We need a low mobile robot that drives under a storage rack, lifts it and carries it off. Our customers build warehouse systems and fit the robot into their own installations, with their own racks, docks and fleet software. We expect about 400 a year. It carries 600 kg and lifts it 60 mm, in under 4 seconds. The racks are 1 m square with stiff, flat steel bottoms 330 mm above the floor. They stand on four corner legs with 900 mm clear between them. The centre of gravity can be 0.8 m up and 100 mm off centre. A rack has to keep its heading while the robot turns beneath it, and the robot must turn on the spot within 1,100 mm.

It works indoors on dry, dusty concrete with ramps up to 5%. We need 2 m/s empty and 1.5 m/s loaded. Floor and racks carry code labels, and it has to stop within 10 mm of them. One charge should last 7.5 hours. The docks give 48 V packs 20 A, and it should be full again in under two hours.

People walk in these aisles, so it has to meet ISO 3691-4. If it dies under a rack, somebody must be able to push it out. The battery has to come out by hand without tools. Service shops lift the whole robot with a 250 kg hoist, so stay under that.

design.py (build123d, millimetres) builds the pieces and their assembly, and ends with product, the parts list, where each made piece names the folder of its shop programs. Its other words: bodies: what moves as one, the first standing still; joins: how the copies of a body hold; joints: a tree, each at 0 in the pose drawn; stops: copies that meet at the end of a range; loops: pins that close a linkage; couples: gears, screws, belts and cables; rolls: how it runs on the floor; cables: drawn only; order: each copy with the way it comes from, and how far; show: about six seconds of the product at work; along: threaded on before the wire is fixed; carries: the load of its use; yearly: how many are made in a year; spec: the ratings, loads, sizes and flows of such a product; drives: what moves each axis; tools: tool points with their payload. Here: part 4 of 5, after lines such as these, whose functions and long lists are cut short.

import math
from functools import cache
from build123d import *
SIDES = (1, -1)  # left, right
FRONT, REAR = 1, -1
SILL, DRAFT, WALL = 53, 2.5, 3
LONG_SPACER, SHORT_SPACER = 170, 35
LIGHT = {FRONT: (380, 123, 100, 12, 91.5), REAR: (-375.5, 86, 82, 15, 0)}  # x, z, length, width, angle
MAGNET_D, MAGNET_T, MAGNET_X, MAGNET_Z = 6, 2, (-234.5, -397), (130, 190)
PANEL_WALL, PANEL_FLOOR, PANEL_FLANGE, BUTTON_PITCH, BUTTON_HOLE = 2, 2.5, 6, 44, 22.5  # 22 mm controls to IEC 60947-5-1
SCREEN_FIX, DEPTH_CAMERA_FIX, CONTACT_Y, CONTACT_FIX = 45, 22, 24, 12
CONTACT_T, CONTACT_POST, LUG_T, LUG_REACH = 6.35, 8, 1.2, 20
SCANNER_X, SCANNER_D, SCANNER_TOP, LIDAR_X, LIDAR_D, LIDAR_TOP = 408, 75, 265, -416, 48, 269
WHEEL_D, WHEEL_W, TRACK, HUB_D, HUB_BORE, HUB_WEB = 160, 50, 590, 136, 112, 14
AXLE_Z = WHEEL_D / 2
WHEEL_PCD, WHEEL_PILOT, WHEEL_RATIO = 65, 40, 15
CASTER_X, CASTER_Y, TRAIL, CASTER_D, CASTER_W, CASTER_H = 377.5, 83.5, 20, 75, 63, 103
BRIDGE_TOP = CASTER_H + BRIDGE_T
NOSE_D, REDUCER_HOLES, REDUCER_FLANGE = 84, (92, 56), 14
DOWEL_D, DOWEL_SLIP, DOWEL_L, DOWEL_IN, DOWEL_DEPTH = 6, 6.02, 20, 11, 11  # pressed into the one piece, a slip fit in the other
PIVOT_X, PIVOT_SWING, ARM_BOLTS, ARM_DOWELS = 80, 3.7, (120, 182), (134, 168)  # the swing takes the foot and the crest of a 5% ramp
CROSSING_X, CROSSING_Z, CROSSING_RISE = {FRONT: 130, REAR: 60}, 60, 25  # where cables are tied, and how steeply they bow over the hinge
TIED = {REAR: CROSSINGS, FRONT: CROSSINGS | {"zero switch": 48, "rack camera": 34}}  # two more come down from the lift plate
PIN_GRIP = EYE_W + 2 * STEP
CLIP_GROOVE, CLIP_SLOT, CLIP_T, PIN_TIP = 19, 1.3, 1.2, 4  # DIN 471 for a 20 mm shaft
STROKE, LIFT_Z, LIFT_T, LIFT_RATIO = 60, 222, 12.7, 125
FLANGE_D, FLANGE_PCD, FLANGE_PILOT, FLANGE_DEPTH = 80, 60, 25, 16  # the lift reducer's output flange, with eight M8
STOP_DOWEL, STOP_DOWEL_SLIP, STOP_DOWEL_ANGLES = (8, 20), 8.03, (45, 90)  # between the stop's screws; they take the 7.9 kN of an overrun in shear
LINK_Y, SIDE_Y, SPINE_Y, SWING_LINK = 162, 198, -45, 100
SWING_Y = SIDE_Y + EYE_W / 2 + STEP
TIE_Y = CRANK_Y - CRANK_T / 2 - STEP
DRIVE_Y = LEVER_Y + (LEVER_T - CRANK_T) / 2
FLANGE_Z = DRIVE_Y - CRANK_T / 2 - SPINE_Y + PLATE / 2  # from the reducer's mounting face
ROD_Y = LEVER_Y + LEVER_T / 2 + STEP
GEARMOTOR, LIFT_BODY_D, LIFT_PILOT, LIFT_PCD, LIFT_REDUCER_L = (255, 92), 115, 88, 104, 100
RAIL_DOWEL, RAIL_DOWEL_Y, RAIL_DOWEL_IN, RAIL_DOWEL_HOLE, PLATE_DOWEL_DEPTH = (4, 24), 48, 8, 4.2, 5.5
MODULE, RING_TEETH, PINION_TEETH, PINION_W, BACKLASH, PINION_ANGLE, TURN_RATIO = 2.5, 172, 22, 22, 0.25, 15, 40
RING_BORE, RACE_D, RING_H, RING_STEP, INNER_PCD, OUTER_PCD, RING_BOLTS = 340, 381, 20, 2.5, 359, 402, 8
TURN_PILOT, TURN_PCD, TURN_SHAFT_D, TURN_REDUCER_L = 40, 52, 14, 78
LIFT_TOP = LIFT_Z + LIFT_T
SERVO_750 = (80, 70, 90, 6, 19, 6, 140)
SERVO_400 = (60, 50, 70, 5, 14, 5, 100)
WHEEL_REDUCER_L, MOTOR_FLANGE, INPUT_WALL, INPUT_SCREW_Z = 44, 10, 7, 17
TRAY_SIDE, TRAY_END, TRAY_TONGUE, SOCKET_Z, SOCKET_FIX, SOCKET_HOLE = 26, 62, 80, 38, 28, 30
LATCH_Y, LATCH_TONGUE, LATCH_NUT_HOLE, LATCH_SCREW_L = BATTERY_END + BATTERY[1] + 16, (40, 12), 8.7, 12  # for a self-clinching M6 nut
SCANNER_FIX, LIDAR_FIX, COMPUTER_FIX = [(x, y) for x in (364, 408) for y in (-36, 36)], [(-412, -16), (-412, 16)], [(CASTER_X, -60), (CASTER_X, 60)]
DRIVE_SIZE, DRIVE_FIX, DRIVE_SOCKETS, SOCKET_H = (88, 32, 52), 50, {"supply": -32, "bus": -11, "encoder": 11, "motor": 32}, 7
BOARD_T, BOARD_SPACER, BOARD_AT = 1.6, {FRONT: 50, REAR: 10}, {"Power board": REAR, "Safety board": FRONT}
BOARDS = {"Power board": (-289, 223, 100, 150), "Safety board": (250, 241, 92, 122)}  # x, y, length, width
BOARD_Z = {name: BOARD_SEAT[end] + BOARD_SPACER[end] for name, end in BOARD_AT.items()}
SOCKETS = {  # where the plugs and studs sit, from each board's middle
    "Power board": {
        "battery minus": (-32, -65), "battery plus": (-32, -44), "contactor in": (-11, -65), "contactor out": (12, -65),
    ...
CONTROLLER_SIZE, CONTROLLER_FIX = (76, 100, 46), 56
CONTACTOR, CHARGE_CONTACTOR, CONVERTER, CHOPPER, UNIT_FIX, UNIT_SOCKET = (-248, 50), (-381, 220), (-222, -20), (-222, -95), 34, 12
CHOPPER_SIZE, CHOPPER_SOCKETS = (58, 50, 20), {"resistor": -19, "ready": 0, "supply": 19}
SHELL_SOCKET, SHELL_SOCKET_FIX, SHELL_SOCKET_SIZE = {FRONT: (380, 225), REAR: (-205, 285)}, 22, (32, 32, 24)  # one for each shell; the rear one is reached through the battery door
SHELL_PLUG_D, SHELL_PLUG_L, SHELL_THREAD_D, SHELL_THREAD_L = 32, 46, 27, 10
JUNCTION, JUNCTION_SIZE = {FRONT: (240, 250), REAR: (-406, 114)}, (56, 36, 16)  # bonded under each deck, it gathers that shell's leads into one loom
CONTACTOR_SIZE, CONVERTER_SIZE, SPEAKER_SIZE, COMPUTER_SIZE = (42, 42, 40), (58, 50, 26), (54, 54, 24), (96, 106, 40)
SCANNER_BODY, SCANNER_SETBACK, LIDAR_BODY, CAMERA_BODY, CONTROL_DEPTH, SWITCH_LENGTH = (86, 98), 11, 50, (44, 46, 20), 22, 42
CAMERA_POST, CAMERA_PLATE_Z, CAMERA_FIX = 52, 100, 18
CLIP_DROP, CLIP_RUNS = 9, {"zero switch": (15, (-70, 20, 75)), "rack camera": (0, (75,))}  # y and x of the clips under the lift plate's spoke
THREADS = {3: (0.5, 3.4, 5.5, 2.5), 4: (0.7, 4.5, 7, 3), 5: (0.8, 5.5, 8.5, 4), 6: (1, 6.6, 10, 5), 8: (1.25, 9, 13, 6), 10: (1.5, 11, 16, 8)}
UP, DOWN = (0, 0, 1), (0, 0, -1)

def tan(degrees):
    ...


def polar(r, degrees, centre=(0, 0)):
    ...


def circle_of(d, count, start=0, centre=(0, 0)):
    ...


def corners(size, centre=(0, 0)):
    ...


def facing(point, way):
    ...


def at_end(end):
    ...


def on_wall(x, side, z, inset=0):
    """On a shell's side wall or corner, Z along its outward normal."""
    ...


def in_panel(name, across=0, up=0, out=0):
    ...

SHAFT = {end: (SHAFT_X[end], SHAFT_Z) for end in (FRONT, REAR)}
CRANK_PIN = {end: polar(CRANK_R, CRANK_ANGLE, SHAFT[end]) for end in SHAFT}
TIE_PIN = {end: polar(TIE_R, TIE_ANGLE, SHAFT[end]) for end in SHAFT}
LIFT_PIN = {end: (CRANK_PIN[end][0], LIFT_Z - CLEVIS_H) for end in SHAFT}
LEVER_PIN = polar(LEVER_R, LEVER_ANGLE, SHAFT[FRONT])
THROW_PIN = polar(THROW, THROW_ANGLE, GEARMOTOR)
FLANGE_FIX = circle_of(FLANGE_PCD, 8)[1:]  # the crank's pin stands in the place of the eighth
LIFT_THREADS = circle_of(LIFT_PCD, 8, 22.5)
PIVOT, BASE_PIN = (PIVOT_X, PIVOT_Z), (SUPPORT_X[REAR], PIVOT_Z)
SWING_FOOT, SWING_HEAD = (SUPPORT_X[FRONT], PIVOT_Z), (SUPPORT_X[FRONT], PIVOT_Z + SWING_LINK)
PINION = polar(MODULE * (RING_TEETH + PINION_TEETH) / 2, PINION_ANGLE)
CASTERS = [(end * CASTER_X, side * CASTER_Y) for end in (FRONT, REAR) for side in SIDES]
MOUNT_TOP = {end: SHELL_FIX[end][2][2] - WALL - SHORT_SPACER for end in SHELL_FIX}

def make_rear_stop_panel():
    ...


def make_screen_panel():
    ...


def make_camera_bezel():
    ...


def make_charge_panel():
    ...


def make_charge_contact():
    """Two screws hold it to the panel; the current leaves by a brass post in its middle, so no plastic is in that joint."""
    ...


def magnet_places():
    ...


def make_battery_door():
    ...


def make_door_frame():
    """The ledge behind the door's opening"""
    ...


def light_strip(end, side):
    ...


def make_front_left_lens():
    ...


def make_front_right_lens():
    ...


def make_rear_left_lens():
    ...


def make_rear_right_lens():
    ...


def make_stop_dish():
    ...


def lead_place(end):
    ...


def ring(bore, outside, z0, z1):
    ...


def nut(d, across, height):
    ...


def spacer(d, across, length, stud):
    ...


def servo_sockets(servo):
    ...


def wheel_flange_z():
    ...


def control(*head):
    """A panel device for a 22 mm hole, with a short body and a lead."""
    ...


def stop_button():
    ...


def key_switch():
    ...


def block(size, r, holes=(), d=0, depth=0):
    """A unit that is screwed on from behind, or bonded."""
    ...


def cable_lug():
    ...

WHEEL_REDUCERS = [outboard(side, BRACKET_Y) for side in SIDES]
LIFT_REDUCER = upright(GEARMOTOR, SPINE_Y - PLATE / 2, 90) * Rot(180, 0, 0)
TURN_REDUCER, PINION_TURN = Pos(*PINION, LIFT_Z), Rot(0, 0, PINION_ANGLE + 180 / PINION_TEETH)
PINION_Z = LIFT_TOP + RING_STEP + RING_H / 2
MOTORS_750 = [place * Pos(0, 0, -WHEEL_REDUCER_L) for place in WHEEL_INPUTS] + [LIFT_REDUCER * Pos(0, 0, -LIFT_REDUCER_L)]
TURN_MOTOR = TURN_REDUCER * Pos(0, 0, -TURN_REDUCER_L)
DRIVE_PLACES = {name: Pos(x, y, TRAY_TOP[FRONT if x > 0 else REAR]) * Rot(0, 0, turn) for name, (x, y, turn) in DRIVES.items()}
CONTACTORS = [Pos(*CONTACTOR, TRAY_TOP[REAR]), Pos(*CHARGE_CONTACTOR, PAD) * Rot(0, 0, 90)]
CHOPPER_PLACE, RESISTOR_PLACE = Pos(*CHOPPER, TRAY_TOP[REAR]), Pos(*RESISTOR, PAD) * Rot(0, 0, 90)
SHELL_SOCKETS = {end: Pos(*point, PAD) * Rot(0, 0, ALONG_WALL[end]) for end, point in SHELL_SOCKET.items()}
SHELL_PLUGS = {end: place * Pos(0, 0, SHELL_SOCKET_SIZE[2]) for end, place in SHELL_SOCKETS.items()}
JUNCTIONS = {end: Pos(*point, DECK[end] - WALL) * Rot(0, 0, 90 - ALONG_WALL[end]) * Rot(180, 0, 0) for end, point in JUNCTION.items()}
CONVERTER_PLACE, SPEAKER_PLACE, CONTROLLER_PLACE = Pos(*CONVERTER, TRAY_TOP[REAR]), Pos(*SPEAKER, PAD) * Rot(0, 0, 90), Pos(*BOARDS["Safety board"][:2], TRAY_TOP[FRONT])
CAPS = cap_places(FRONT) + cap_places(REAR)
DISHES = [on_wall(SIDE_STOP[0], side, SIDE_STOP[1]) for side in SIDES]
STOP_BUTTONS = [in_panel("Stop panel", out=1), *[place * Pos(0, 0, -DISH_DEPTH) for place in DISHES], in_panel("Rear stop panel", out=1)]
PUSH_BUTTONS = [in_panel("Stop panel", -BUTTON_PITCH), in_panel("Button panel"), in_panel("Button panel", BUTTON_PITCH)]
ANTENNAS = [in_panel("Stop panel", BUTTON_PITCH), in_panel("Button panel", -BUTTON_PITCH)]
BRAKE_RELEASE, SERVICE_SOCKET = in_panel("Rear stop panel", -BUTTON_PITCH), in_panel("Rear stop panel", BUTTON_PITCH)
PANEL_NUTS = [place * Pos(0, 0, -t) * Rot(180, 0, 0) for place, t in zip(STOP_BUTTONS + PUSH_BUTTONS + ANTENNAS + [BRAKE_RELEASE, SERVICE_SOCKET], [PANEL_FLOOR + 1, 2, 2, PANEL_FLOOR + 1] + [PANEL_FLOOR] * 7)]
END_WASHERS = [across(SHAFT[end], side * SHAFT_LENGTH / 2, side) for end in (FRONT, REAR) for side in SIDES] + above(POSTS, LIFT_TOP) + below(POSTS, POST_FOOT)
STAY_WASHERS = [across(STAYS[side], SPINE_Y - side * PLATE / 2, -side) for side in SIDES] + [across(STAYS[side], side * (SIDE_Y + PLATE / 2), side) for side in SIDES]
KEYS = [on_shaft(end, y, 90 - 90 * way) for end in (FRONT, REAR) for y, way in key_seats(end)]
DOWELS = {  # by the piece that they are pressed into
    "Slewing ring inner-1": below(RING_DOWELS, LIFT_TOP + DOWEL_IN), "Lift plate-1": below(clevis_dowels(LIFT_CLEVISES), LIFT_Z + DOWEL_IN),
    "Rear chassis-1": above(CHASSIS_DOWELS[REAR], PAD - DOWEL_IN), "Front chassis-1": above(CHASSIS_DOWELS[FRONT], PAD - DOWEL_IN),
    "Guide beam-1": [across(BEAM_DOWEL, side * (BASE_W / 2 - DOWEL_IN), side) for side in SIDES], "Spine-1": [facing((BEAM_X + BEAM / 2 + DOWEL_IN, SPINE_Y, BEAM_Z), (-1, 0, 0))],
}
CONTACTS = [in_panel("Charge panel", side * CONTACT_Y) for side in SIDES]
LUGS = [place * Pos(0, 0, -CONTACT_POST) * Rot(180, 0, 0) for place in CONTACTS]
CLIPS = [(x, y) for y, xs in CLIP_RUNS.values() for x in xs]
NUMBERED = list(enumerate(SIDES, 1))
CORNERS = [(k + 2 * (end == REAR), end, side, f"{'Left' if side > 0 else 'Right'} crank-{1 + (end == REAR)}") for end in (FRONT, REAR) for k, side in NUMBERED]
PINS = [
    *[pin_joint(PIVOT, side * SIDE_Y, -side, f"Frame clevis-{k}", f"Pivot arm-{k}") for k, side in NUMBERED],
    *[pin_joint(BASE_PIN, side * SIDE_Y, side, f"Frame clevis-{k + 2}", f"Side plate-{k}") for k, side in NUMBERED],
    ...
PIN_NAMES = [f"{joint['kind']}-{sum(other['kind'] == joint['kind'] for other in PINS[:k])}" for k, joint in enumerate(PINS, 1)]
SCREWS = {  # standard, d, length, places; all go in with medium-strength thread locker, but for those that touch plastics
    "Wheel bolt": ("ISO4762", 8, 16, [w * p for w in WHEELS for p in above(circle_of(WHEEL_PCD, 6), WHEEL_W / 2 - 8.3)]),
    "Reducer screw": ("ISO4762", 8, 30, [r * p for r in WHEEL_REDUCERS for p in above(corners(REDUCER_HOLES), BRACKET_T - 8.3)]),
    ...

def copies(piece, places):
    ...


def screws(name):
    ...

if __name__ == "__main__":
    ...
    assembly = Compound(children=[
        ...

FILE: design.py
        Location() * make_camera_bezel(),  # Camera bezel-1
        at_end(REAR) * make_rear_stop_panel(),  # Rear stop panel-1
        at_end(REAR) * make_screen_panel(),  # Screen panel-1
        at_end(REAR) * make_charge_panel(),  # Charge panel-1
        *copies(make_charge_contact(), CONTACTS),  # Charge contact
        *copies(spacer(5, 8, CONTACT_POST, 6), [place * Rot(180, 0, 0) for place in CONTACTS]),  # Contact post
        *copies(cable_lug(), LUGS),  # Cable lug
        in_panel("Camera bezel") * block((68, 28, 13), 13.5, circle_of(2 * DEPTH_CAMERA_FIX, 2), 3, 7),  # Depth camera-1
        in_panel("Screen panel") * block((110, 62, 8), 3, circle_of(2 * SCREEN_FIX, 2), 3, 6.5),  # Touch screen-1
        *copies(make_stop_dish(), DISHES),  # Stop dish
        *copies(stop_button(), STOP_BUTTONS),  # Stop button
        *copies(ring(BUTTON_HOLE, 40, -1, 0), STOP_BUTTONS[::3]),  # Stop ring
        *copies(control((12.5, 0), (12.5, 1), (11, 2.2), (0, 2.6)), PUSH_BUTTONS[:2]),  # Push button
        PUSH_BUTTONS[2] * control((12.5, 0), (12.5, 1), (11, 2.2), (0, 2.6)),  # Power switch-1
        BRAKE_RELEASE * key_switch(),  # Brake release-1
        SERVICE_SOCKET * control((12.5, 0), (12.5, 4), (11.5, 5), (0, 5)),  # Service socket-1
        *copies(control((13, 0), (13, 2), (11, 5.5), (6, 8), (0, 8.6)), ANTENNAS),  # Antenna
        *copies(nut(22, 26, 5), PANEL_NUTS),  # Panel nut
        Location() * make_front_left_lens(),  # Front left lens-1
        Location() * make_front_right_lens(),  # Front right lens-1
        Location() * make_rear_left_lens(),  # Rear left lens-1
        Location() * make_rear_right_lens(),  # Rear right lens-1
        Location() * light_strip(FRONT, 1),  # Front left light-1
        Location() * light_strip(FRONT, -1),  # Front right light-1
        Location() * light_strip(REAR, 1),  # Rear left light-1
        Location() * light_strip(REAR, -1),  # Rear right light-1
        Location() * make_door_frame(),  # Door frame-1
        Location() * make_battery_door(),  # Battery door-1
        *copies(ring(0, MAGNET_D, 0, MAGNET_T), magnet_places() + [place * Rot(180, 0, 0) for place in magnet_places()]),  # Magnet
        *screws("Wheel bolt"),  # Wheel bolt
        *screws("Reducer screw"),  # Reducer screw
        *screws("Motor screw"),  # Motor screw
        *screws("Turn motor screw"),  # Turn motor screw
        *screws("Input screw"),  # Input screw
        *screws("Bracket bolt"),  # Bracket bolt
        *screws("Arm bolt"),  # Arm bolt
        *screws("Clevis screw"),  # Clevis screw
        *screws("Bridge screw"),  # Bridge screw
        *screws("Caster screw"),  # Caster screw
        *screws("Stop arm screw"),  # Stop arm screw
        *screws("Stop post screw"),  # Stop post screw
        *screws("Side plate screw"),  # Side plate screw
        *screws("Stay screw"),  # Stay screw
        *screws("Spine screw"),  # Spine screw
        *screws("Lift reducer screw"),  # Lift reducer screw
        *screws("Crank stop screw"),  # Crank stop screw
        *screws("Crank bolt"),  # Crank bolt
        *screws("Crank guard screw"),  # Crank guard screw
        *screws("Washer screw"),  # Washer screw
        *screws("Set screw"),  # Set screw
        *screws("Lift clevis screw"),  # Lift clevis screw
        *screws("Turn reducer screw"),  # Turn reducer screw
        *screws("Ring bolt"),  # Ring bolt
        *screws("Disc screw"),  # Disc screw
        *screws("Hub screw"),  # Hub screw
        *screws("Plate screw"),  # Plate screw
        *screws("Zero target"),  # Zero target
        *screws("Pinion screw"),  # Pinion screw
        *screws("Hood screw"),  # Hood screw
        *screws("Tray screw"),  # Tray screw
        *screws("Drive screw"),  # Drive screw
        *screws("Unit screw"),  # Unit screw
        *screws("Board screw"),  # Board screw
        *screws("Mount screw"),  # Mount screw
        *screws("Lidar screw"),  # Lidar screw
        *screws("Battery tray screw"),  # Battery tray screw
        *screws("Socket screw"),  # Socket screw
        *screws("Floor camera screw"),  # Floor camera screw
        *screws("Rack camera screw"),  # Rack camera screw
        *screws("Shell screw"),  # Shell screw
        *screws("Cap screw"),  # Cap screw
        *screws("Panel screw"),  # Panel screw
        *screws("Contact screw"),  # Contact screw
        *screws("Lug screw"),  # Lug screw
    ])


# ---------------------------------------------------------------- product

def n(name, first, last=None):
    return [f"{name}-{k}" for k in range(first, (last or first) + 1)]


def every(*names):
    return [copy for name in names for copy in n(name, 1, len(SCREWS[name][3]))]


def one(*names):
    return [f"{name}-1" for name in names]


def dowels_in(host):
    hosts = [name for name, places in DOWELS.items() for _ in places]
    return [f"Dowel-{k}" for k, name in enumerate(hosts, 1) if name == host]


def made(name, material, finish, **more):
    return name, {"folder": name.lower().replace(" ", "_"), "material": material, "finish": finish, **more}


def unit(name, sold_as, finish, grams, threads=(), material="steel", **more):
    return name, {"bought": sold_as, "finish": finish, "material": material, "grams": grams, **({"threads": list(threads)} if threads else {}), **more}


def thread(d, points, z0, z1, male=False, pitch=None):
    return [{"male": male, "d": d, "pitch": pitch or THREADS[d][0], "from": [x, y, z0], "to": [x, y, z1]} for x, y in points]


def motor_threads(servo, length):
    return thread(servo[3], circle_of(servo[2], 4, 45), -length, 14 - length)


def input_thread(servo, length):
    z = INPUT_SCREW_Z - length
    return [{"male": False, "d": 5, "pitch": THREADS[5][0], "from": [-servo[4] / 2 - INPUT_WALL, 0, z], "to": [-servo[4] / 2, 0, z]}]


ALUMINIUM, STEEL, MILD = "aluminium 6061-T6", "steel C45", "mild steel S235"
BLACK, LIGHT_GREY, ZINC, GREEN = "#1c1c1e paint", "#d9dadb paint", "zinc steel", "#2ee04a plastic"
ORIGIN = [(0, 0)]
SERVO = "servo motor 48 V 750 W 2.4 N m 3000 rpm, 4000 at most, 80 frame, with 24 V 4 N m brake and absolute encoder"
SMALL_SERVO = "servo motor 48 V 400 W 1.27 N m 3000 rpm, 60 frame, with 24 V brake and encoder"
HUB_GEAR = "planetary hub reducer 15:1, 75 N m, 4 kN radial, sealed IP65"
LIFT_GEAR = "flange-output planetary reducer 125:1, size 115, 320 N m, 480 N m peak, taper roller output 550 N m tilting"
TURN_GEAR = "planetary reducer 40:1, size 60, 40 N m"
SLEWING = "four-point slewing ring 340 x 435 x 22.5, outside teeth module 2.5 x 172, sealed, with two 6 H7 dowel holes"
CASTER = "twin-wheel swivel castor 75 mm, 250 kg, polyurethane"
BATTERY_SOCKET = "blind-mate battery socket 120 A with funnel, floating contacts and signal pins"
SHELL_CONNECTOR = "keyed, M27 x 1, with two 30 A, two 15 A, 24 signal and two coaxial contacts"
PANEL_THREAD = thread(22, ORIGIN, 0, -12, True, 1)

PIECES = dict([
    *[made(name, "ductile iron", BLACK) for name in ("Rear chassis", "Front chassis")],
    *[made(name, MILD, ZINC) for name in ("Caster bridge", "End washer", "Switch vane", "Scanner mount", "Lidar mount", "Battery tray")],
    *[made(name, "structural steel S355", "blackened steel") for name in ("Pivot arm", "Stop arm", "Spine", "Swing link", "Lift link", "Tie rod", "Connecting rod", "Crank stop")],
    *[made(name, STEEL, "blackened steel") for name in ("Left crank", "Right crank", "Lever", "Plate rail")], made("Drive crank", "alloy steel 42CrMo4", "blackened steel"),

    *[made(name, ALUMINIUM, "aluminium") for name in ("Drive bracket", "Frame clevis", "Lift clevis", "Side plate", "Guide beam", "Long stay", "Short stay", "Front tray", "Rear tray", "Camera plate")],
    *[made(name, ALUMINIUM, BLACK) for name in ("Wheel hub", "Lift plate", "Turntable disc", "Turntable hub", "Guard disc")],
    *[made(name, "case-hardening steel 16MnCr5", "steel") for name in ("Front shaft", "Rear shaft", "Pin", "Frame pin", "Pinion")],
    made("Guide post", "alloy steel 42CrMo4", "steel"), made("Stop post", "free-cutting steel 11SMnPb30", ZINC),
    made("Load plate", "structural steel S355", BLACK),
    made("Tread", "TPU", "black rubber"), made("Shaft sleeve", "acetal (POM)", "white plastic"),  # the tread is polyurethane of 95 Shore A
    made("Front shell", "ABS", LIGHT_GREY), made("Rear shell", "ABS", LIGHT_GREY), made("Front collar", "ABS", BLACK), made("Rear collar", "ABS", BLACK),
    made("Collar lid", "ABS", "#1c1c1e plastic"), *[made(name, "PA12", "#1c1c1e plastic") for name in ("Collar lap", "Left seam lap", "Right seam lap")], made("Status pane", "acrylic", "#15171a plastic"),
    *[made(name, "ABS", "#2c2d2f plastic") for name in ("Left arch", "Right arch", "Stop panel", "Button panel", "Camera bezel", "Charge panel", "Door frame")],
    *[made(name, "ABS", "#7d7e80 plastic") for name in ("Rear stop panel", "Screen panel")],
    made("Battery door", "ABS", LIGHT_GREY), *[made(name, "PA12", "#2c2d2f plastic") for name in ("Bumper cap", "Pinion hood", "Crank guard")],
    *[made(f"{end} {side} lens", "acrylic", GREEN) for end in ("Front", "Rear") for side in ("left", "right")],
    made("Stop dish", "ABS", "#c9b61e plastic"), made("Charge contact", "copper", "nickel"),
    made("Power board", "FR4", "green plastic"), made("Safety board", "FR4", "green plastic"),
    unit("Caster plate", CASTER, ZINC, 480), unit("Caster fork", CASTER, ZINC, 420), unit("Caster wheels", CASTER, "black rubber", 620),
    unit("Servo motor", SERVO, BLACK, 2400), unit("Servo rotor", SERVO, "steel", 800),
    unit("Turn motor", SMALL_SERVO, BLACK, 1200), unit("Turn rotor", SMALL_SERVO, "steel", 350),
    unit("Wheel reducer", HUB_GEAR, "steel", 3100, thread(8, corners(REDUCER_HOLES), 0, -REDUCER_FLANGE) + motor_threads(SERVO_750, WHEEL_REDUCER_L)),
    unit("Wheel reducer output", HUB_GEAR, "steel", 1180, thread(8, circle_of(WHEEL_PCD, 6), wheel_flange_z(), wheel_flange_z() - 12)),
    unit("Wheel reducer input", HUB_GEAR, "steel", 180, input_thread(SERVO_750, WHEEL_REDUCER_L)),
    unit("Lift reducer", LIFT_GEAR, "steel", 5300, thread(6, LIFT_THREADS, 0, -16) + motor_threads(SERVO_750, LIFT_REDUCER_L)),
    unit("Lift reducer output", LIFT_GEAR, "steel", 1700, thread(8, FLANGE_FIX, FLANGE_Z, FLANGE_Z - FLANGE_DEPTH)),
    unit("Lift reducer input", LIFT_GEAR, "steel", 180, input_thread(SERVO_750, LIFT_REDUCER_L)),
    unit("Turn reducer", TURN_GEAR, "steel", 950, thread(5, circle_of(TURN_PCD, 4, 45), 0, -16) + motor_threads(SERVO_400, TURN_REDUCER_L)),
    unit("Turn reducer output", TURN_GEAR, "steel", 130, thread(5, ORIGIN, PINION_Z + RING_H / 2 + 0.5 - LIFT_Z, PINION_Z + RING_H / 2 - 13.5 - LIFT_Z)),
    unit("Turn reducer input", TURN_GEAR, "steel", 110, input_thread(SERVO_400, TURN_REDUCER_L)),
    unit("Slewing ring inner", SLEWING, "steel", 3500), unit("Slewing ring gear", SLEWING, "steel", 4600, thread(8, circle_of(OUTER_PCD, RING_BOLTS, 22.5), RING_STEP + RING_H, RING_STEP)),
    unit("Needle bearing", "drawn-cup needle bearing HK2820-2RS, 28 x 35 x 20, sealed", "steel", 34),
    unit("Bush", "PTFE-lined flanged bush 20 x 23 x 10", "bronze", 11, material="bronze"), unit("Guide bush", "oil-filled bronze flanged bush 25 x 32 x 48", "bronze", 115, material="bronze"),
    unit("Circlip", "circlip DIN 471 20 x 1.2", "blackened steel", 1.3, material="spring steel", flexible=True), unit("Key", "parallel key DIN 6885 A 8 x 7 x 32", "steel", 13),
    unit("Buffer", "polyurethane buffer ring 14 x 28 x 8", "black rubber", 4, material="rubber"),
    unit("Pinion washer", "shaft end washer 5.3 x 24 x 2", ZINC, 7), ("Caster washer", {"bought": "ISO7089 M8"}), ("Spacer nut", {"bought": "ISO7040 M5"}), ("Latch nut", {"bought": "CLINCH M6"}),
    unit("Tie post", "cable standoff with tie, M4 stud", "black plastic", 2, thread(4, ORIGIN, 0, -6, True), "plastic"), unit("Cable clip", "self-adhesive cable clip for 4 mm", "black plastic", 1, material="plastic"),
    unit("Plate grommet", "push-in rubber grommet 8 x 14 x 12.7", "black rubber", 2, material="rubber"), unit("Rim grommet", "push-in rubber grommet 2.8 x 7 x 6", "black rubber", 0.3, material="rubber"),
    unit("Contact post", "hexagon spacer M5 x 8, male-female", "brass", 4, thread(5, ORIGIN, 0, -6, True) + thread(5, ORIGIN, CONTACT_POST, 2), "brass"),
    unit("Cable lug", "crimp ring terminal M5 for 8 mm2", "nickel", 3, material="copper"),
    ("Dowel", {"bought": f"ISO2338 {DOWEL_D}x{DOWEL_L}"}), *[(name, {"bought": "ISO2338 {}x{}".format(*size)}) for name, size in (("Rail dowel", RAIL_DOWEL), ("Stop dowel", STOP_DOWEL))],
    ("Magnet", {"bought": f"MAGNET {MAGNET_D}x{MAGNET_T}"}),
    unit("Proximity switch", "inductive proximity switch M12 x 1, 24 V PNP, 4 mm", "nickel", 28, thread(12, ORIGIN, 0, -40, True, 1)),
    unit("Switch nut", "sensor lock nut M12 x 1", "nickel", 4, thread(12, ORIGIN, 0, 4, pitch=1)),
    unit("Servo drive", "servo drive 48 V 20 A, 60 A peak, CANopen, safe torque off, quick-stop input, encoder output, brake output with a release input that feeds the coil directly", "#2f4f7f paint", 330, material="aluminium"),
    unit("Contactor", "DC contactor 80 V 100 A with arc blow-out, 24 V coil, with mirror contact", "black plastic", 190, material="plastic"),
    unit("Converter", "DC converter 48 V to 24 V 10 A", "aluminium", 220, material="aluminium"),
    unit("Brake chopper", "brake chopper for a 48 V rail, on at 57 V, 80 A, with ready contact", "#2f4f7f paint", 120, material="aluminium"),
    unit("Braking resistor", "braking resistor 0.82 ohm 200 W, 4 kJ a stop, in an aluminium case, with thermal switch", "aluminium", 330, material="aluminium"),
    unit("Shell socket", f"surface socket, {SHELL_CONNECTOR}", "black plastic", 70, thread(SHELL_THREAD_D, ORIGIN, SHELL_SOCKET_SIZE[2] + SHELL_THREAD_L, SHELL_SOCKET_SIZE[2], True, 1), "plastic"),
    unit("Shell plug", f"cable plug, {SHELL_CONNECTOR}", "black plastic", 70, thread(SHELL_THREAD_D, ORIGIN, 0, SHELL_THREAD_L + 1, pitch=1), "plastic"),
    unit("Junction box", "potted splice box 56 x 36 x 16", "black plastic", 45, material="plastic"),
    unit("Safety controller", "configurable safety controller 24 V 4 W, PL e, with test pulses, 8.2 k edge inputs, two safe speed inputs, delayed outputs and CAN", "#e0b515 plastic", 380, material="plastic"),
    unit("Computer", "fanless navigation computer 24 V 25 W with inertial sensor, Wi-Fi, Ethernet and CAN", "#33363b paint", 750, material="aluminium"),
    unit("Speaker", "voice alarm speaker 8 ohm 3 W", "black plastic", 70, material="plastic"),
    unit("Discharge strap", "conductive rubber static discharge strap", "black rubber", 2, material="rubber"),
    unit("Code camera", "code reading camera with ring light, 24 V, Ethernet", "#33363b paint", 120, thread(4, circle_of(2 * CAMERA_FIX, 2, 90), 0, 8), "aluminium"),
    unit("Safety scanner", "safety laser scanner 275 degrees with four field sets and a warning field, 24 V 4 W", "black plastic", 670, thread(5, [(x - SCANNER_X, y) for x, y in SCANNER_FIX], 0, 10), "aluminium"),
    unit("Rear lidar", "2D lidar 270 degrees, 24 V 3 W, Ethernet", "black plastic", 170, thread(5, [(x - LIDAR_X, y) for x, y in LIDAR_FIX], 0, 10), "aluminium"),
    unit("Depth camera", "time-of-flight camera 5 V, USB", "black plastic", 45, thread(3, circle_of(2 * DEPTH_CAMERA_FIX, 2), 0, 7), "aluminium"),
    unit("Touch screen", "LCD touch screen 4.3 inch, 24 V", "black plastic", 110, thread(3, circle_of(2 * SCREEN_FIX, 2), 0, 6.5), "aluminium"),
    unit("Battery", "LiFePO4 battery pack 48 V 24 Ah, 120 A peak, with 80 A fuse, protection, thermistor, switch input and CAN, in a steel case", "#33363b paint", 12300),
    unit("Battery socket", BATTERY_SOCKET, "black plastic", 50, thread(4, circle_of(2 * SOCKET_FIX, 2), 0, 10), "plastic"), unit("Socket pin", BATTERY_SOCKET, "brass", 5, material="brass"),
    unit("Latch screw", "knurled thumb screw DIN 464 M6 x 12 with locking patch", ZINC, 28, thread(6, ORIGIN, 0, -LATCH_SCREW_L, True)),
    unit("Bumper", "pressure-sensitive safety edge 10 x 11, self-adhesive, made to length", "black rubber", 110, material="rubber"),
    unit("Long spacer", "hexagon spacer M5 x 170, male-female", ZINC, 115, thread(5, ORIGIN, 0, -8, True) + thread(5, ORIGIN, LONG_SPACER, LONG_SPACER - 12)),
    unit("Short spacer", "hexagon spacer M5 x 35, male-female", ZINC, 24, thread(5, ORIGIN, 0, -10, True) + thread(5, ORIGIN, SHORT_SPACER, SHORT_SPACER - 12)),
    *[unit(name, f"hexagon spacer M3 x {length}, male-female", "brass", grams, thread(3, ORIGIN, 0, -6, True) + thread(3, ORIGIN, length, length - min(12, length - 2)), "brass")
      for name, length, grams in (("Board spacer", BOARD_SPACER[REAR], 2), ("Tall spacer", BOARD_SPACER[FRONT], 10))],
    unit("Stop button", "emergency stop button 22 mm, 2 NC, short body", "#d8201c plastic", 30, PANEL_THREAD, "plastic"),
    unit("Stop ring", "yellow legend ring 40 mm", "#c9b61e plastic", 1, material="plastic"),
    unit("Push button", "lit push button 22 mm, 24 V", "white plastic", 22, PANEL_THREAD, "plastic"),
    unit("Power switch", "latching push button 22 mm, 60 V", "white plastic", 22, PANEL_THREAD, "plastic"),
    unit("Brake release", "key switch 22 mm, 24 V, key held while on", "nickel", 30, PANEL_THREAD, "plastic"),
    unit("Service socket", "panel socket 22 mm with cap, four touch-proof contacts 60 V 15 A", "black plastic", 25, PANEL_THREAD, "plastic"),
    unit("Antenna", "Wi-Fi dome antenna 22 mm", "#47484b plastic", 20, PANEL_THREAD, "plastic"),
    unit("Panel nut", "panel nut M22 x 1", "black plastic", 2, thread(22, ORIGIN, 0, 5, pitch=1), "plastic"),
    *[unit(f"{end} {side} light", "self-adhesive LED light strip 24 V 1 W", "white plastic", 5, material="silicone") for end in ("Front", "Rear") for side in ("left", "right")],
    *[(name, {"bought": f"{standard} M{d}x{length}", **({"finish": "blackened steel"} if name in ("Wheel bolt", "Plate screw", "Shell screw", "Cap screw") else {})}) for name, (standard, d, length, _) in SCREWS.items()],
])

SIDE_NAMES = ("left", "right")
CORNER_NAMES = [f"{end} {side}" for end in ("front", "rear") for side in SIDE_NAMES]
FRONT_SHELL_PARTS = one("Front shell", "Front collar", "Left seam lap", "Right seam lap", "Status pane", "Left arch", "Right arch", "Stop panel", "Button panel", "Camera bezel", "Depth camera", "Stop ring",
                        "Front left lens", "Front right lens", "Front left light", "Front right light", "Junction box", "Shell plug")
BODIES = {
    "rear chassis": one("Rear chassis"),
    "front chassis": FRONT_SHELL_PARTS + one("Front chassis", "Caster bridge", "Front tray", "Safety board", "Safety controller", "Computer", "Speaker", "Scanner mount", "Safety scanner", "Bumper")
    + n("Caster plate", 1, 2) + n("Caster screw", 1, 8) + n("Bridge screw", 1, 4) + n("Pivot arm", 1, 2) + every("Arm bolt", "Stop post screw") + n("Stop post", 1, 2) + n("Buffer", 1, 4)
    + n("Servo drive", 3, 4) + n("Drive screw", 11, 16) + n("Tray screw", 1, 4) + n("Tall spacer", 1, 4) + n("Board screw", 5, 8) + n("Unit screw", 1, 4) + n("Unit screw", 12, 13) + n("Mount screw", 1, 4) + n("Lidar screw", 1, 4)
    + n("Bumper cap", 1, 2) + n("Cap screw", 1, 2) + n("Long spacer", 1, 2) + n("Short spacer", 1, 2) + n("Shell screw", 1, 4) + n("Panel screw", 1, 2)
    + n("Stop dish", 1, 2) + n("Stop button", 1, 3) + n("Push button", 1, 2) + n("Antenna", 1, 2) + n("Panel nut", 1, 3) + n("Panel nut", 5, 9)
    + one("Power switch", "Rim grommet", "Shell socket") + n("Caster washer", 1, 8) + n("Spacer nut", 1, 2) + n("Tie post", 1, len(TIED[FRONT]))
    + n("Frame clevis", 5, 6) + n("Clevis screw", 17, 24) + dowels_in("Front chassis-1"),
    **{f"{side} wheel": n("Wheel hub", k) + n("Tread", k) + n("Wheel reducer output", k) + n("Wheel bolt", 6 * k - 5, 6 * k) for k, side in enumerate(SIDE_NAMES, 1)},
    **{f"{side} rotor": n("Servo rotor", k) + n("Wheel reducer input", k) + n("Input screw", k) for k, side in enumerate(SIDE_NAMES, 1)},
    **{f"{corner} caster": n("Caster fork", k) for k, corner in enumerate(CORNER_NAMES, 1)},
    **{f"{corner} caster wheels": n("Caster wheels", k) for k, corner in enumerate(CORNER_NAMES, 1)},
    "lift base": one("Spine", "Guide beam", "Long stay", "Short stay", "Lift reducer", "Crank stop", "Crank guard") + n("Side plate", 1, 2) + n("Needle bearing", 1, 6) + n("Guide bush", 1, 2) + n("Servo motor", 3) + n("Motor screw", 9, 12)
    + every("Side plate screw", "Stay screw", "Spine screw", "Lift reducer screw", "Crank stop screw", "Crank guard screw") + n("Proximity switch", 1, 2) + n("Switch nut", 1, 4)
    + n("End washer", 9, 12) + n("Stop dowel", 1, 2) + dowels_in("Guide beam-1") + dowels_in("Spine-1"),
    **{f"{side} swing link": n("Swing link", k) for k, side in enumerate(SIDE_NAMES, 1)},
    "front shaft": one("Front shaft", "Left crank", "Right crank", "Lever") + n("Key", 1, 6) + n("Set screw", 1, 2) + n("Set screw", 5) + n("Shaft sleeve", 1, 2) + n("End washer", 1, 2) + n("Washer screw", 1, 2),
    "rear shaft": one("Rear shaft", "Switch vane") + n("Left crank", 2) + n("Right crank", 2) + n("Key", 7, 11) + n("Set screw", 3, 4) + n("Set screw", 6) + n("Shaft sleeve", 3, 4) + n("End washer", 3, 4) + n("Washer screw", 3, 4),
    **{f"{side} tie rod": n("Tie rod", k) for k, side in enumerate(SIDE_NAMES, 1)},
    **{f"{corner} link": n("Lift link", k) for k, corner in enumerate(CORNER_NAMES, 1)},
    "drive crank": one("Drive crank", "Lift reducer output") + every("Crank bolt"),
    "connecting rod": one("Connecting rod"),
    "lift rotor": n("Servo rotor", 3) + one("Lift reducer input") + n("Input screw", 3),
    "lift": one("Lift plate", "Turn reducer", "Turn motor", "Slewing ring inner", "Pinion hood", "Plate grommet") + n("Cable clip", 1, len(CLIPS)) + n("Lift clevis", 1, 4) + n("Guide post", 1, 2) + n("End washer", 5, 8) + n("Washer screw", 5, 8)
    + dowels_in("Lift plate-1") + dowels_in("Slewing ring inner-1")
    + every("Lift clevis screw", "Turn reducer screw", "Turn motor screw", "Ring bolt", "Rack camera screw", "Hood screw") + n("Code camera", 2) + n("Proximity switch", 3) + n("Switch nut", 5, 6),
    "turntable": one("Slewing ring gear", "Turntable disc", "Turntable hub", "Guard disc", "Load plate") + n("Plate rail", 1, 2) + n("Rail dowel", 1, 4) + every("Disc screw", "Hub screw", "Plate screw", "Zero target"),
    "pinion": one("Pinion", "Pinion washer", "Pinion screw", "Turn reducer output"),
    "turn rotor": one("Turn rotor", "Turn reducer input") + n("Input screw", 4),
}
JOINS = []
for k, (joint, name) in enumerate(zip(PINS, PIN_NAMES), 1):
    for fitted, on in (([name] + n("Circlip", k), joint["holder"]), (n("Bush", 2 * k - 1, 2 * k), joint["eye"])):
        next((body for body in BODIES.values() if on in body), []).extend(fitted)
    JOINS += [[f"Circlip-{k}", name, "snap"], *[[bush, joint["eye"], "press"] for bush in n("Bush", 2 * k - 1, 2 * k)]]
    if joint["kind"] == "Pin":
        JOINS.append([name, joint["holder"], "press"])


def joined(how, to, parts):
    return [[part, to, how] for part in parts]


JOINS += [
    *[[f"Tread-{k}", f"Wheel hub-{k}", "overmould"] for k in (1, 2)],
    *[[f"Needle bearing-{k}", plate, "press"] for k, plate in enumerate(["Side plate-1"] * 2 + ["Side plate-2"] * 2 + ["Spine-1"] * 2, 1)],
    *joined("press", "Guide beam-1", n("Guide bush", 1, 2)), ["Plate grommet-1", "Lift plate-1", "press"], *joined("glue", "Lift plate-1", n("Cable clip", 1, len(CLIPS))),
    *[join for host in DOWELS for join in joined("press", host, dowels_in(host))], *joined("press", "Turntable hub-1", n("Rail dowel", 1, 4)), *joined("press", "Spine-1", n("Stop dowel", 1, 2)),
    ["Rim grommet-1", "Front chassis-1", "press"], ["Rim grommet-2", "Rear chassis-1", "press"], ["Latch nut-1", "Battery tray-1", "press"],
    *[[f"Buffer-{k}", f"Stop post-{2 - k % 2}", "press"] for k in range(1, 5)],
    ["Bumper-1", "Front chassis-1", "glue"], ["Bumper-2", "Rear chassis-1", "glue"],
    *joined("glue", "Front shell-1", one("Front collar", "Status pane", "Left arch", "Right arch", "Stop panel", "Button panel", "Camera bezel", "Front left lens", "Front right lens") + n("Stop dish", 1, 2)),
    *joined("glue", "Rear shell-1", one("Rear collar", "Rear stop panel", "Screen panel", "Charge panel", "Rear left lens", "Rear right lens", "Door frame") + n("Left arch", 2) + n("Right arch", 2)),
    *joined("glue", "Front shell-1", one("Left seam lap", "Right seam lap", "Junction box")), ["Junction box-2", "Rear shell-1", "glue"],
    *joined("glue", "Rear collar-1", n("Collar lap", 1, 2) + one("Collar lid")),
    *[[f"{end} {side} light-1", f"{end} {side} lens-1", "glue"] for end in ("Front", "Rear") for side in SIDE_NAMES],
    *joined("glue", "Battery door-1", n("Magnet", 1, 4)), *joined("glue", "Door frame-1", n("Magnet", 5, 8)),
    *[[f"Magnet-{k}", f"Magnet-{k + 4}", "magnet"] for k in range(1, 5)],
]
X, Y, Z = [1, 0, 0], [0, 1, 0], [0, 0, 1]


def hinge(name, on, xz, y, moves=None, **more):
    return {"name": name, "type": "hinge", "on": on, "moves": moves or name, "at": [xz[0], y, xz[1]], "axis": Y, **more}


def swivel(name, on, xy, z, moves=None):
    return {"name": name, "type": "hinge", "on": on, "moves": moves or name, "at": [*xy, z], "axis": Z}


def loop(a, b, xz, y):
    return {"between": [a, b], "at": [xz[0], y, xz[1]], "axis": Y}


JOINTS = [
    *[hinge(f"{name} {part}", "rear chassis", (0, AXLE_Z), side * y) for name, side in zip(SIDE_NAMES, SIDES) for part, y in (("wheel", TRACK / 2), ("rotor", 150))],
    hinge("chassis pivot", "rear chassis", PIVOT, 0, "front chassis", range=[-PIVOT_SWING, PIVOT_SWING], holds_by="load"),
    *[swivel(f"{name} caster", f"{name.split()[0]} chassis", xy, CASTER_H - 15) for name, xy in zip(CORNER_NAMES, CASTERS)],
    *[hinge(f"{name} caster wheels", f"{name} caster", (x - TRAIL, CASTER_D / 2), y) for name, (x, y) in zip(CORNER_NAMES, CASTERS)],
    hinge("lift base", "rear chassis", BASE_PIN, 0),
    *[hinge(f"{name} swing link", "front chassis", SWING_FOOT, side * SWING_Y) for name, side in zip(SIDE_NAMES, SIDES)],
    {"name": "lift", "type": "slide", "on": "lift base", "moves": "lift", "at": [0, 0, LIFT_Z], "axis": Z, "range": [0, STROKE]},
    hinge("front shaft", "lift base", SHAFT[FRONT], 0), hinge("rear shaft", "lift base", SHAFT[REAR], 0),
    *[hinge(f"{name} link", f"{name.split()[0]} shaft", CRANK_PIN[end], side * LINK_Y) for name, (_, end, side, _) in zip(CORNER_NAMES, CORNERS)],
    *[hinge(f"{name} tie rod", "front shaft", TIE_PIN[FRONT], side * TIE_Y) for name, side in zip(SIDE_NAMES, SIDES)],
    hinge("drive crank", "lift base", GEARMOTOR, DRIVE_Y), hinge("connecting rod", "drive crank", THROW_PIN, ROD_Y), hinge("lift rotor", "lift base", GEARMOTOR, -200),
    swivel("turntable", "lift", (0, 0), PINION_Z), swivel("pinion", "lift", PINION, PINION_Z), swivel("turn rotor", "lift", PINION, 120),
]
LOOPS = [
    *[loop(f"{name} swing link", "lift base", SWING_HEAD, side * SWING_Y) for name, side in zip(SIDE_NAMES, SIDES)],
    *[loop(f"{name} link", "lift", LIFT_PIN[end], side * LINK_Y) for name, (_, end, side, _) in zip(CORNER_NAMES, CORNERS)],
    *[loop(f"{name} tie rod", "rear shaft", TIE_PIN[REAR], side * TIE_Y) for name, side in zip(SIDE_NAMES, SIDES)],
    loop("connecting rod", "front shaft", LEVER_PIN, ROD_Y),
]
COUPLES = [
    *[{"follows": f"{side} rotor", "drive": f"{side} wheel", "ratio": WHEEL_RATIO, "between": n("Wheel reducer input", k) + n("Wheel reducer output", k), "unit": True} for k, side in enumerate(SIDE_NAMES, 1)],
    {"follows": "lift rotor", "drive": "drive crank", "ratio": LIFT_RATIO, "between": one("Lift reducer input", "Lift reducer output"), "unit": True},
    {"follows": "pinion", "drive": "turntable", "ratio": -RING_TEETH / PINION_TEETH, "between": one("Pinion", "Slewing ring gear")},
    {"follows": "turn rotor", "drive": "pinion", "ratio": TURN_RATIO, "between": one("Turn reducer input", "Turn reducer output"), "unit": True},
]


def put(parts, way=None, travel=60, path=None):
    return {"put": parts, **({"path": path} if path else {"from": [round(v, 4) for v in way], "travel": travel} if way else {})}


def group(name, *steps):
    return {"group": name, "steps": list(steps)}


def axis_of(place, sign=1):
    return [sign * v for v in Plane(place).z_dir]


def driven(name, first=1, last=None):
    """Screws that go in along one direction."""
    _, _, length, places = SCREWS[name]
    return put(n(name, first, last or len(places)), axis_of(places[first - 1]), length + 12)


def bushed(*numbers):
    return [put([f"Bush-{2 * k - 1 + (side < 0)}" for k in numbers], (0, side, 0), 15) for side in SIDES]


def pin_in(k, then=()):
    return put([PIN_NAMES[k - 1]], path=[[0, PINS[k - 1]["way"] * (PIN_GRIP + PIN_TIP + (7 if then else 1)), 0], *then])


def clip_on(k):
    return put(n("Circlip", k), (0, -PINS[k - 1]["way"], 0), 6)


def pinned(*numbers, then=()):
    return [step for k in numbers for step in (pin_in(k, then), clip_on(k))]


def in_group(name, steps, way, travel=60, path=None):
    return [group(name, *steps), put([f"@{name}"], way, travel, path)]


def gearmotor(name, reducer_name, k, motor_parts, place, screw_step, hub):
    parts = [f"{reducer_name}{part}-{k}" for part in ("", " input", " output")]
    return group(name, put(parts), put(motor_parts, axis_of(place, -1), 40), screw_step, put(n("Input screw", hub), axis_of(SCREWS["Input screw"][3][hub - 1]), 60))


def controls(*fitted):
    """Panel devices from outside, each with its nut from inside: (copy, place, the nut's number)."""
    return [step for copy, place, k in fitted for step in (put([copy], axis_of(place), 50), put(n("Panel nut", k), axis_of(place, -1), 25))]


def wheel_drive(k, side):
    out = (0, side, 0)
    return [gearmotor(f"gearmotor {k}", "Wheel reducer", k, n("Servo motor", k) + n("Servo rotor", k), WHEEL_REDUCERS[k - 1], driven("Motor screw", 4 * k - 3, 4 * k), k),
            *in_group(f"wheel drive {k}", [put([f"@gearmotor {k}"]), put(n("Drive bracket", k), out, 75), driven("Reducer screw", 4 * k - 3, 4 * k)], UP, 120),
            driven("Bracket bolt", 4 * k - 3, 4 * k)]


def caster_set(k):
    casters = [put([f"Caster {part}-{c}" for part in ("plate", "fork", "wheels")], DOWN) for c in (2 * k - 1, 2 * k)]
    return [*in_group(f"casters {k}", [put(n("Caster bridge", k)), *casters, put(n("Caster washer", 8 * k - 7, 8 * k), DOWN, 10), driven("Caster screw", 8 * k - 7, 8 * k)], UP, 120), driven("Bridge screw", 4 * k - 3, 4 * k)]


def linkage(k, side):
    """One side's cranks, links and tie rod."""
    crank, out = f"{SIDE_NAMES[k - 1].title()} crank", (0, side, 0)
    steps = [put(n("Tie rod", k)), *bushed(16 + k, 18 + k), put(n(crank, 1, 2), out), *pinned(16 + k, 18 + k)]
    groups = []
    for c in (k, k + 2):
        groups.append(group(f"link {c}", put(n("Lift link", c)), *bushed(8 + c, 12 + c)))
        steps += [put([f"@link {c}"], out), *pinned(8 + c)]
    return [*groups, group(f"linkage {k}", *steps)]


def side_frame(k, side):
    out = (0, side, 0)
    return [group(f"swing link {k}", put(n("Swing link", k)), *bushed(4 + k, 6 + k)),
            group(f"side frame {k}", put(n("Side plate", k)), put(n("Needle bearing", 2 * k - 1, 2 * k), (0, -1, 0), 25), *bushed(2 + k), put([f"@swing link {k}"], out), *pinned(6 + k))]


def cable_fittings(k, end):
    first = 1 + (end == REAR) * len(TIED[FRONT])
    return [put(n("Rim grommet", k), axis_of(lead_place(end), -1), 12), put(n("Tie post", first, first + len(TIED[end]) - 1), UP, 15)]


def keys(*numbers):
    return [put(n("Key", k), Plane(KEYS[k - 1]).x_dir, 10) for k in numbers]


def stay_screw(k):
    return [put(n("End washer", len(END_WASHERS) + k), axis_of(STAY_WASHERS[k - 1]), 10), driven("Stay screw", k, k)]


def set_screws(*numbers):
    return [driven("Set screw", k, k) for k in numbers]


LEFT, RIGHT, AHEAD, BACK = (0, 1, 0), (0, -1, 0), (1, 0, 0), (-1, 0, 0)
LIFT_BENCH = [
    gearmotor("lift gearmotor", "Lift reducer", 1, n("Servo motor", 3) + n("Servo rotor", 3), LIFT_REDUCER, driven("Motor screw", 9, 12), 3),
    group("crank set", put(one("Drive crank")), pin_in(22)),
    group("rod set", put(one("Connecting rod")), *bushed(21, 22), put(one("Lever"), RIGHT), *pinned(21)),
    *[step for k, side in NUMBERED for step in linkage(k, side) + side_frame(k, side)],
    group("guide beam", put(one("Guide beam")), *[put([name], (0, side, 0), 20) for name, side in zip(dowels_in("Guide beam-1"), SIDES)], put(n("Guide bush", 1, 2), UP)),
    # Spigots and dowels align the frame. Its screws stay finger-tight until both side frames are on, and are tightened while the shafts turn freely by hand.
    group("lift base", put(one("Spine")), put(n("Needle bearing", 5, 6), LEFT, 25), put(n("Stop dowel", 1, 2), LEFT, 20), put(dowels_in("Spine-1"), BACK, 20),
          put(["@lift gearmotor"], RIGHT, 70), driven("Lift reducer screw"),
          put(one("Crank stop"), LEFT, 30), driven("Crank stop screw"), put(["@crank set"], LEFT, 40), driven("Crank bolt"),
          put(n("Proximity switch", 1, 2), RIGHT, 30), put(n("Switch nut", 1, 2), RIGHT, 30), put(n("Switch nut", 3, 4), LEFT, 10),
          put(one("Long stay"), LEFT), *stay_screw(1), put(one("Short stay"), RIGHT), *stay_screw(2), put(["@guide beam"], BACK), driven("Spine screw"),
          put(one("Front shaft", "Rear shaft"), LEFT, 300), *keys(3, 4, 9), put(["@rod set"], LEFT, 260), clip_on(22), put(one("Switch vane"), LEFT, 260),
          put(one("Crank guard"), LEFT, 80), driven("Crank guard screw"),
          *keys(1, 2, 5, 6, 7, 8, 10, 11), put(["@linkage 1"], LEFT, 130), put(["@linkage 2"], RIGHT, 220), *[put([f"Shaft sleeve-{c}" for c in (k, k + 2)], (0, side, 0)) for k, side in NUMBERED],
          put(["@side frame 1"], LEFT), put(["@side frame 2"], RIGHT, 130), driven("Side plate screw", 1, 2), driven("Side plate screw", 3, 4), *stay_screw(3), *stay_screw(4),
          *[step for k, side in NUMBERED for c in (k, k + 2) for step in (put(n("End washer", c), (0, side, 0), 10), driven("Washer screw", c, c))], *set_screws(1, 2, 3, 4, 5, 6)),
    gearmotor("turn gearmotor", "Turn reducer", 1, one("Turn motor", "Turn rotor"), TURN_REDUCER, driven("Turn motor screw"), 4),
    group("lift plate", put(one("Lift plate")), put(dowels_in("Lift plate-1"), DOWN, 20), put(n("Lift clevis", 1, 4), DOWN, 20), driven("Lift clevis screw"),
          put(n("Guide post", 1, 2), DOWN, 20), put(n("End washer", 5, 6), UP, 10), driven("Washer screw", 5, 6),
          put(["@turn gearmotor"], DOWN, 50), driven("Turn reducer screw"), put(n("Code camera", 2), UP), driven("Rack camera screw"), put(n("Proximity switch", 3), DOWN, 40), put(n("Switch nut", 5), DOWN, 25), put(n("Switch nut", 6), UP, 25),
          put(one("Plate grommet"), UP, 20), put(n("Cable clip", 1, len(CLIPS)), DOWN, 10)),
    group("turntable disc", put(one("Turntable disc")), put(one("Turntable hub"), UP, 20), put(n("Rail dowel", 1, 4), UP, 20), driven("Hub screw"), driven("Zero target")),
    group("slewing ring", put(one("Slewing ring inner", "Slewing ring gear")), put(dowels_in("Slewing ring inner-1"), DOWN, 20)),
    group("lift", put(["@lift base"]), put(["@lift plate"], UP, 200), *pinned(13, 14, 15, 16), put(n("End washer", 7, 8), DOWN, 10), driven("Washer screw", 7, 8),
          put(["@slewing ring"], UP), driven("Ring bolt"), put(one("Pinion"), UP, 30), put(one("Pinion washer"), UP, 10), driven("Pinion screw"),
          put(["@turntable disc"], UP), driven("Disc screw"), put(one("Pinion hood"), UP), driven("Hood screw")),
]
FRONT_HALF = [
    *[group(f"pivot arm {k}", put(n("Pivot arm", k)), *bushed(k)) for k in (1, 2)],
    group("front tray", put(one("Front tray")), put(n("Servo drive", 3, 4) + one("Safety controller"), UP), driven("Drive screw", 11, 16), put(n("Tall spacer", 1, 4), UP, 15)),
    group("scanner", put(one("Scanner mount")), put(one("Safety scanner"), UP), driven("Lidar screw", 1, 4), put(n("Short spacer", 1, 2), UP, 20), put(n("Spacer nut", 1, 2), DOWN, 15)),
    caster_set(1)[0],
    group("front half", put(one("Front chassis")), *cable_fittings(1, FRONT), put(dowels_in("Front chassis-1"), UP, 20), put(["@pivot arm 1", "@pivot arm 2"], UP), driven("Arm bolt"),
          put(n("Frame clevis", 5, 6), UP), driven("Clevis screw", 17, 24), put(["@front tray"], UP, 90), driven("Tray screw", 1, 4),
          put(one("Safety board"), UP, 90), driven("Board screw", 5, 8), *caster_set(1)[1:], put(one("Computer", "Speaker"), UP, 90), driven("Unit screw", 1, 4), put(["@scanner"], UP, 90), driven("Mount screw", 1, 4), put(n("Buffer", 1, 2), UP),
          put(n("Shell socket", 1), UP), driven("Unit screw", 12, 13)),
]
FRONT_SHELL = group(
    "front shell", put(one("Front shell")), put(one("Front collar"), UP, 30), put(one("Status pane"), AHEAD, 20), put(one("Left arch"), LEFT), put(one("Right arch"), RIGHT),
    put(one("Left seam lap", "Right seam lap", "Junction box"), DOWN, 20), put(one("Stop panel", "Button panel", "Camera bezel"), BACK), put(one("Depth camera"), AHEAD), driven("Panel screw", 1, 2),
    *[put(n("Stop dish", k), axis_of(DISHES[k - 1])) for k in (1, 2)], put(n("Stop ring", 1), AHEAD),
    *controls(*[(f"Stop button-{k}", STOP_BUTTONS[k - 1], k) for k in (1, 2, 3)], *zip(n("Push button", 1, 2) + one("Power switch"), PUSH_BUTTONS, (5, 6, 7)), *[(f"Antenna-{k}", ANTENNAS[k - 1], k + 7) for k in (1, 2)]),
    *[put(one(f"Front {name} {part}"), (0, -side, 0), 30) for name, side in zip(SIDE_NAMES, SIDES) for part in ("lens", "light")])
REAR_SHELL = group(
    "rear shell", put(one("Rear shell")), put(one("Rear collar"), DOWN, 230), put(one("Collar lid"), UP, 20), *[put(n("Collar lap", k), (0, -side, 0), 20) for k, side in NUMBERED],
    put(n("Left arch", 2), RIGHT), put(n("Right arch", 2), LEFT), put(one("Door frame"), RIGHT), put(n("Junction box", 2), DOWN, 20),
    put(one("Rear stop panel", "Screen panel", "Charge panel"), AHEAD), put(one("Touch screen"), axis_of(in_panel("Screen panel"))), driven("Panel screw", 3, 4), put(n("Charge contact", 1, 2), BACK), driven("Contact screw"),
    put(n("Contact post", 1, 2), AHEAD, 15), put(n("Cable lug", 1, 2), AHEAD, 15), driven("Lug screw"),
    put(n("Stop ring", 2), BACK), *controls(("Stop button-4", STOP_BUTTONS[3], 4), ("Brake release-1", BRAKE_RELEASE, 10), ("Service socket-1", SERVICE_SOCKET, 11)),
    *[put(one(f"Rear {name} {part}"), (0, -side, 0), 30) for name, side in zip(SIDE_NAMES, SIDES) for part in ("lens", "light")],
    *[put(n("Magnet", k + 4), axis_of(place), 10) for k, place in enumerate(magnet_places(), 1)])

ORDER = [
    put(one("Rear chassis")), *cable_fittings(2, REAR), put(dowels_in("Rear chassis-1"), UP, 20), put(n("Frame clevis", 1, 4), UP), driven("Clevis screw", 1, 16),
    put(n("Board spacer", 1, 4), UP, 15), put(one("Power board"), UP), driven("Board screw", 1, 4),
    put(one("Discharge strap", "Braking resistor") + n("Contactor", 2) + n("Shell socket", 2), UP), driven("Unit screw", 5, 11), *caster_set(2),
    *in_group("floor camera", [put(one("Camera plate")), put(n("Code camera", 1), DOWN), driven("Floor camera screw")], UP), driven("Tray screw", 9, 10),
    *wheel_drive(1, 1), *wheel_drive(2, -1),
    *in_group("rear tray", [put(one("Rear tray")), put(n("Servo drive", 1, 2) + one("Contactor", "Converter", "Brake chopper"), UP), driven("Drive screw", 1, 10)], UP, 100), driven("Tray screw", 5, 8),
    *in_group("battery tray", [put(one("Battery tray")), put(one("Latch nut"), DOWN, 10), put(one("Battery socket") + n("Socket pin", 1, 2), LEFT), driven("Socket screw")], UP), driven("Battery tray screw"),
    *in_group("rear lidar", [put(one("Lidar mount")), put(one("Rear lidar"), UP), driven("Lidar screw", 5, 6), put(n("Short spacer", 3, 4), UP, 20), put(n("Spacer nut", 3, 4), DOWN, 15)], UP), driven("Mount screw", 5, 6),
    *FRONT_HALF, put(["@front half"], path=[[0, 0, 90], [200, 0, 0]]), *pinned(1, 2),
    put(n("Stop arm", 1, 2), UP), driven("Stop arm screw"),
    *[step for k in (1, 2) for step in in_group(f"stop post {k}", [put(n("Stop post", k)), put(n("Buffer", k + 2), DOWN, 35)], UP)], driven("Stop post screw"),
    *LIFT_BENCH, put(["@lift"], UP, 250), *pinned(3, 4, 5, 6),
    put(n("Bumper", 1), AHEAD, 220), put(n("Bumper", 2), BACK, 220),
    *[step for k, cap in enumerate(CAPS, 1) for step in (put(n("Bumper cap", k), axis_of(cap), 20), driven("Cap screw", k, k))],
    put(n("Long spacer", 1, 4), UP, 20), put(n("Shell plug", 1, 2), UP, 20),  # the looms' ends: the front one is plugged in under the raised shell, the rear one through the battery door
    FRONT_SHELL, put(["@front shell"], path=[[0, 0, 50], [20, 0, 0], [0, 0, 200]]), driven("Shell screw", 1, 4),
    REAR_SHELL, put(["@rear shell"], path=[[0, 0, 10], [0, 0, 240]]), driven("Shell screw", 5, 8),
    *[step for k, side in NUMBERED for step in (*in_group(f"wheel {k}", [put(n("Wheel hub", k)), {"put": n("Tread", k), "in_place": "poured"}], (0, side, 0)), driven("Wheel bolt", 6 * k - 5, 6 * k))],
    put(one("Battery"), LEFT, 560), put(one("Latch screw"), path=[[0, 0, LATCH_SCREW_L + 2], [0, 90, 0]]),
    *in_group("door", [put(one("Battery door")), *[put(n("Magnet", k), axis_of(place, -1), 10) for k, place in enumerate(magnet_places(), 1)]], LEFT, 100),
    put(one("Guard disc"), UP), put(n("Plate rail", 1, 2), UP), put(one("Load plate"), UP), driven("Plate screw"),
]


# ---------------------------------------------------------------- cables

def plug(board_name, name, x=0, y=0):
    return Pos(*BOARDS[board_name][:2], BOARD_Z[board_name] + BOARD_T) * Pos(*SOCKETS[board_name][name]) * Pos(x, y)


def power(name, x=0, y=0):
    return plug("Power board", name, x, y)


def safety(name):
    return plug("Safety board", name)


def drive(name, socket):
    return DRIVE_PLACES[name] * Pos(DRIVE_SOCKETS[socket], 0, DRIVE_SIZE[2] + SOCKET_H)


def motor(name, socket, way=AHEAD):
    place, servo = (TURN_MOTOR, SERVO_400) if name == "turn" else (MOTORS_750[("left", "right", "lift").index(name)], SERVO_750)
    return place * Pos(*servo_sockets(servo)[socket]) * facing((8 * way[0], 10 * way[1], 0), way)


def terminal(place, size, way=0):
    return place * Pos(way * UNIT_SOCKET, 0, size[2] + SOCKET_H)


def stud(k, way, side):
    """Where a lug leaves a contactor's terminal, sideways."""
    return terminal(CONTACTORS[k], CONTACTOR_SIZE, way) * facing((0, 5 * side, -2), (0, side, 0))


def coil_lead(k, side):
    return CONTACTORS[k] * facing((0, side * CONTACTOR_SIZE[0] / 2, 20), (0, side, 0))


def port(way, y, z):
    return facing((CASTER_X + way[0] * COMPUTER_SIZE[0] / 2, y, BRIDGE_TOP + z), way)


def behind(place, depth=CONTROL_DEPTH, x=0, y=0):
    return place * Pos(x, y, -depth) * Rot(180, 0, 0)


def light_lead(end, side):
    return behind(on_wall(LIGHT[end][0], side, LIGHT[end][1]), WALL + 4.5)


def bumper_lead(end):
    return behind(lead_place(end), -1)


def scanner_port(y):
    return facing((SCANNER_X - SCANNER_SETBACK - SCANNER_BODY[0] / 2, y, MOUNT_TOP[FRONT] + 14), BACK)


def charge_lug(side):
    return LUGS[side < 0] * facing((0, -LUG_REACH, LUG_T / 2), (0, -1, 0))


def chopper(name):
    return CHOPPER_PLACE * Pos(CHOPPER_SOCKETS[name], 0, CHOPPER_SIZE[2] + SOCKET_H)


def splice(end, way, across=0):
    """Where a lead enters a junction box: the face, in the box's own axes, and how far along it."""
    x, y, z = (k * size / 2 for k, size in zip(way, JUNCTION_SIZE))
    return JUNCTIONS[end] * facing((x or across, across if x else y, JUNCTION_SIZE[2] / 2 + z), way)


def gland(end):
    return SHELL_PLUGS[end] * Pos(0, 0, SHELL_PLUG_L)


def pigtail(end, angle, z=16):
    """Where a lead leaves a shell socket's body."""
    return SHELL_SOCKETS[end] * facing((*polar(SHELL_SOCKET_SIZE[0] / 2, angle), z), (*polar(1, angle), 0))


def tie(end, name):
    """Where a cable leaves its tie post, away from the hinge."""
    return facing((CROSSING_X[end], TIED[end][name], CROSSING_Z), (end, 0, -tan(CROSSING_RISE)))


def clip(name, x):
    return (x, CLIP_RUNS[name][0], LIFT_Z - CLIP_DROP)


XT60_PIN = 3.6
CONTROLLER_PORT = CONTROLLER_PLACE * facing((-CONTROLLER_SIZE[0] / 2 - SOCKET_H, 0, CONTROLLER_SIZE[2] / 2), BACK)
LIDAR_PORT = facing((LIDAR_X, LIDAR_BODY / 2, MOUNT_TOP[REAR] + 14), LEFT)
FLOOR_CAMERA_PORT = facing((CAMERA_BODY[0] / 2, 16, CAMERA_PLATE_Z - 10), AHEAD)
SERVICE_LEAD = SERVICE_SOCKET * facing((0, 10, 4 - CONTROL_DEPTH), (0, 1, 0))  # its terminals face up, as the battery lies close behind
RACK_CAMERA_PORT = facing((CAMERA_BODY[0] / 2, 0, LIFT_TOP + 12), AHEAD)


def leaves(place, straight):
    return [place.position, (place * Pos(0, 0, straight)).position]


def enters(place, straight):
    return leaves(place, straight)[::-1]


def cable(d, *runs, colour="black"):
    """Each run is a body and the corners of its way there, which are bent to 3.3 d; between runs the cable hangs free."""
    points = []
    for body, *way in runs:
        way = [Vector(point) for item in way for point in (item if isinstance(item, list) else [item])]
        legs = [(b - a).normalized() for a, b in zip(way, way[1:])]
        stations = [(way[0], legs[0])]
        for corner, before, after in zip(way[1:], legs, legs[1:]):
            setback = 3.3 * d * tan(before.get_angle(after) / 2)
            stations += [(corner - before * setback, before), (corner + after * setback, after)]
        points += [[body, [round(v, 1) for v in point], [round(v, 3) for v in leg]] for point, leg in stations + [(way[-1], legs[-1])]]
    return {"d": d, "finish": f"{colour} rubber", "through": points}


AFT, FORE, BASE, LIFT = "rear chassis", "front chassis", "lift base", "lift"
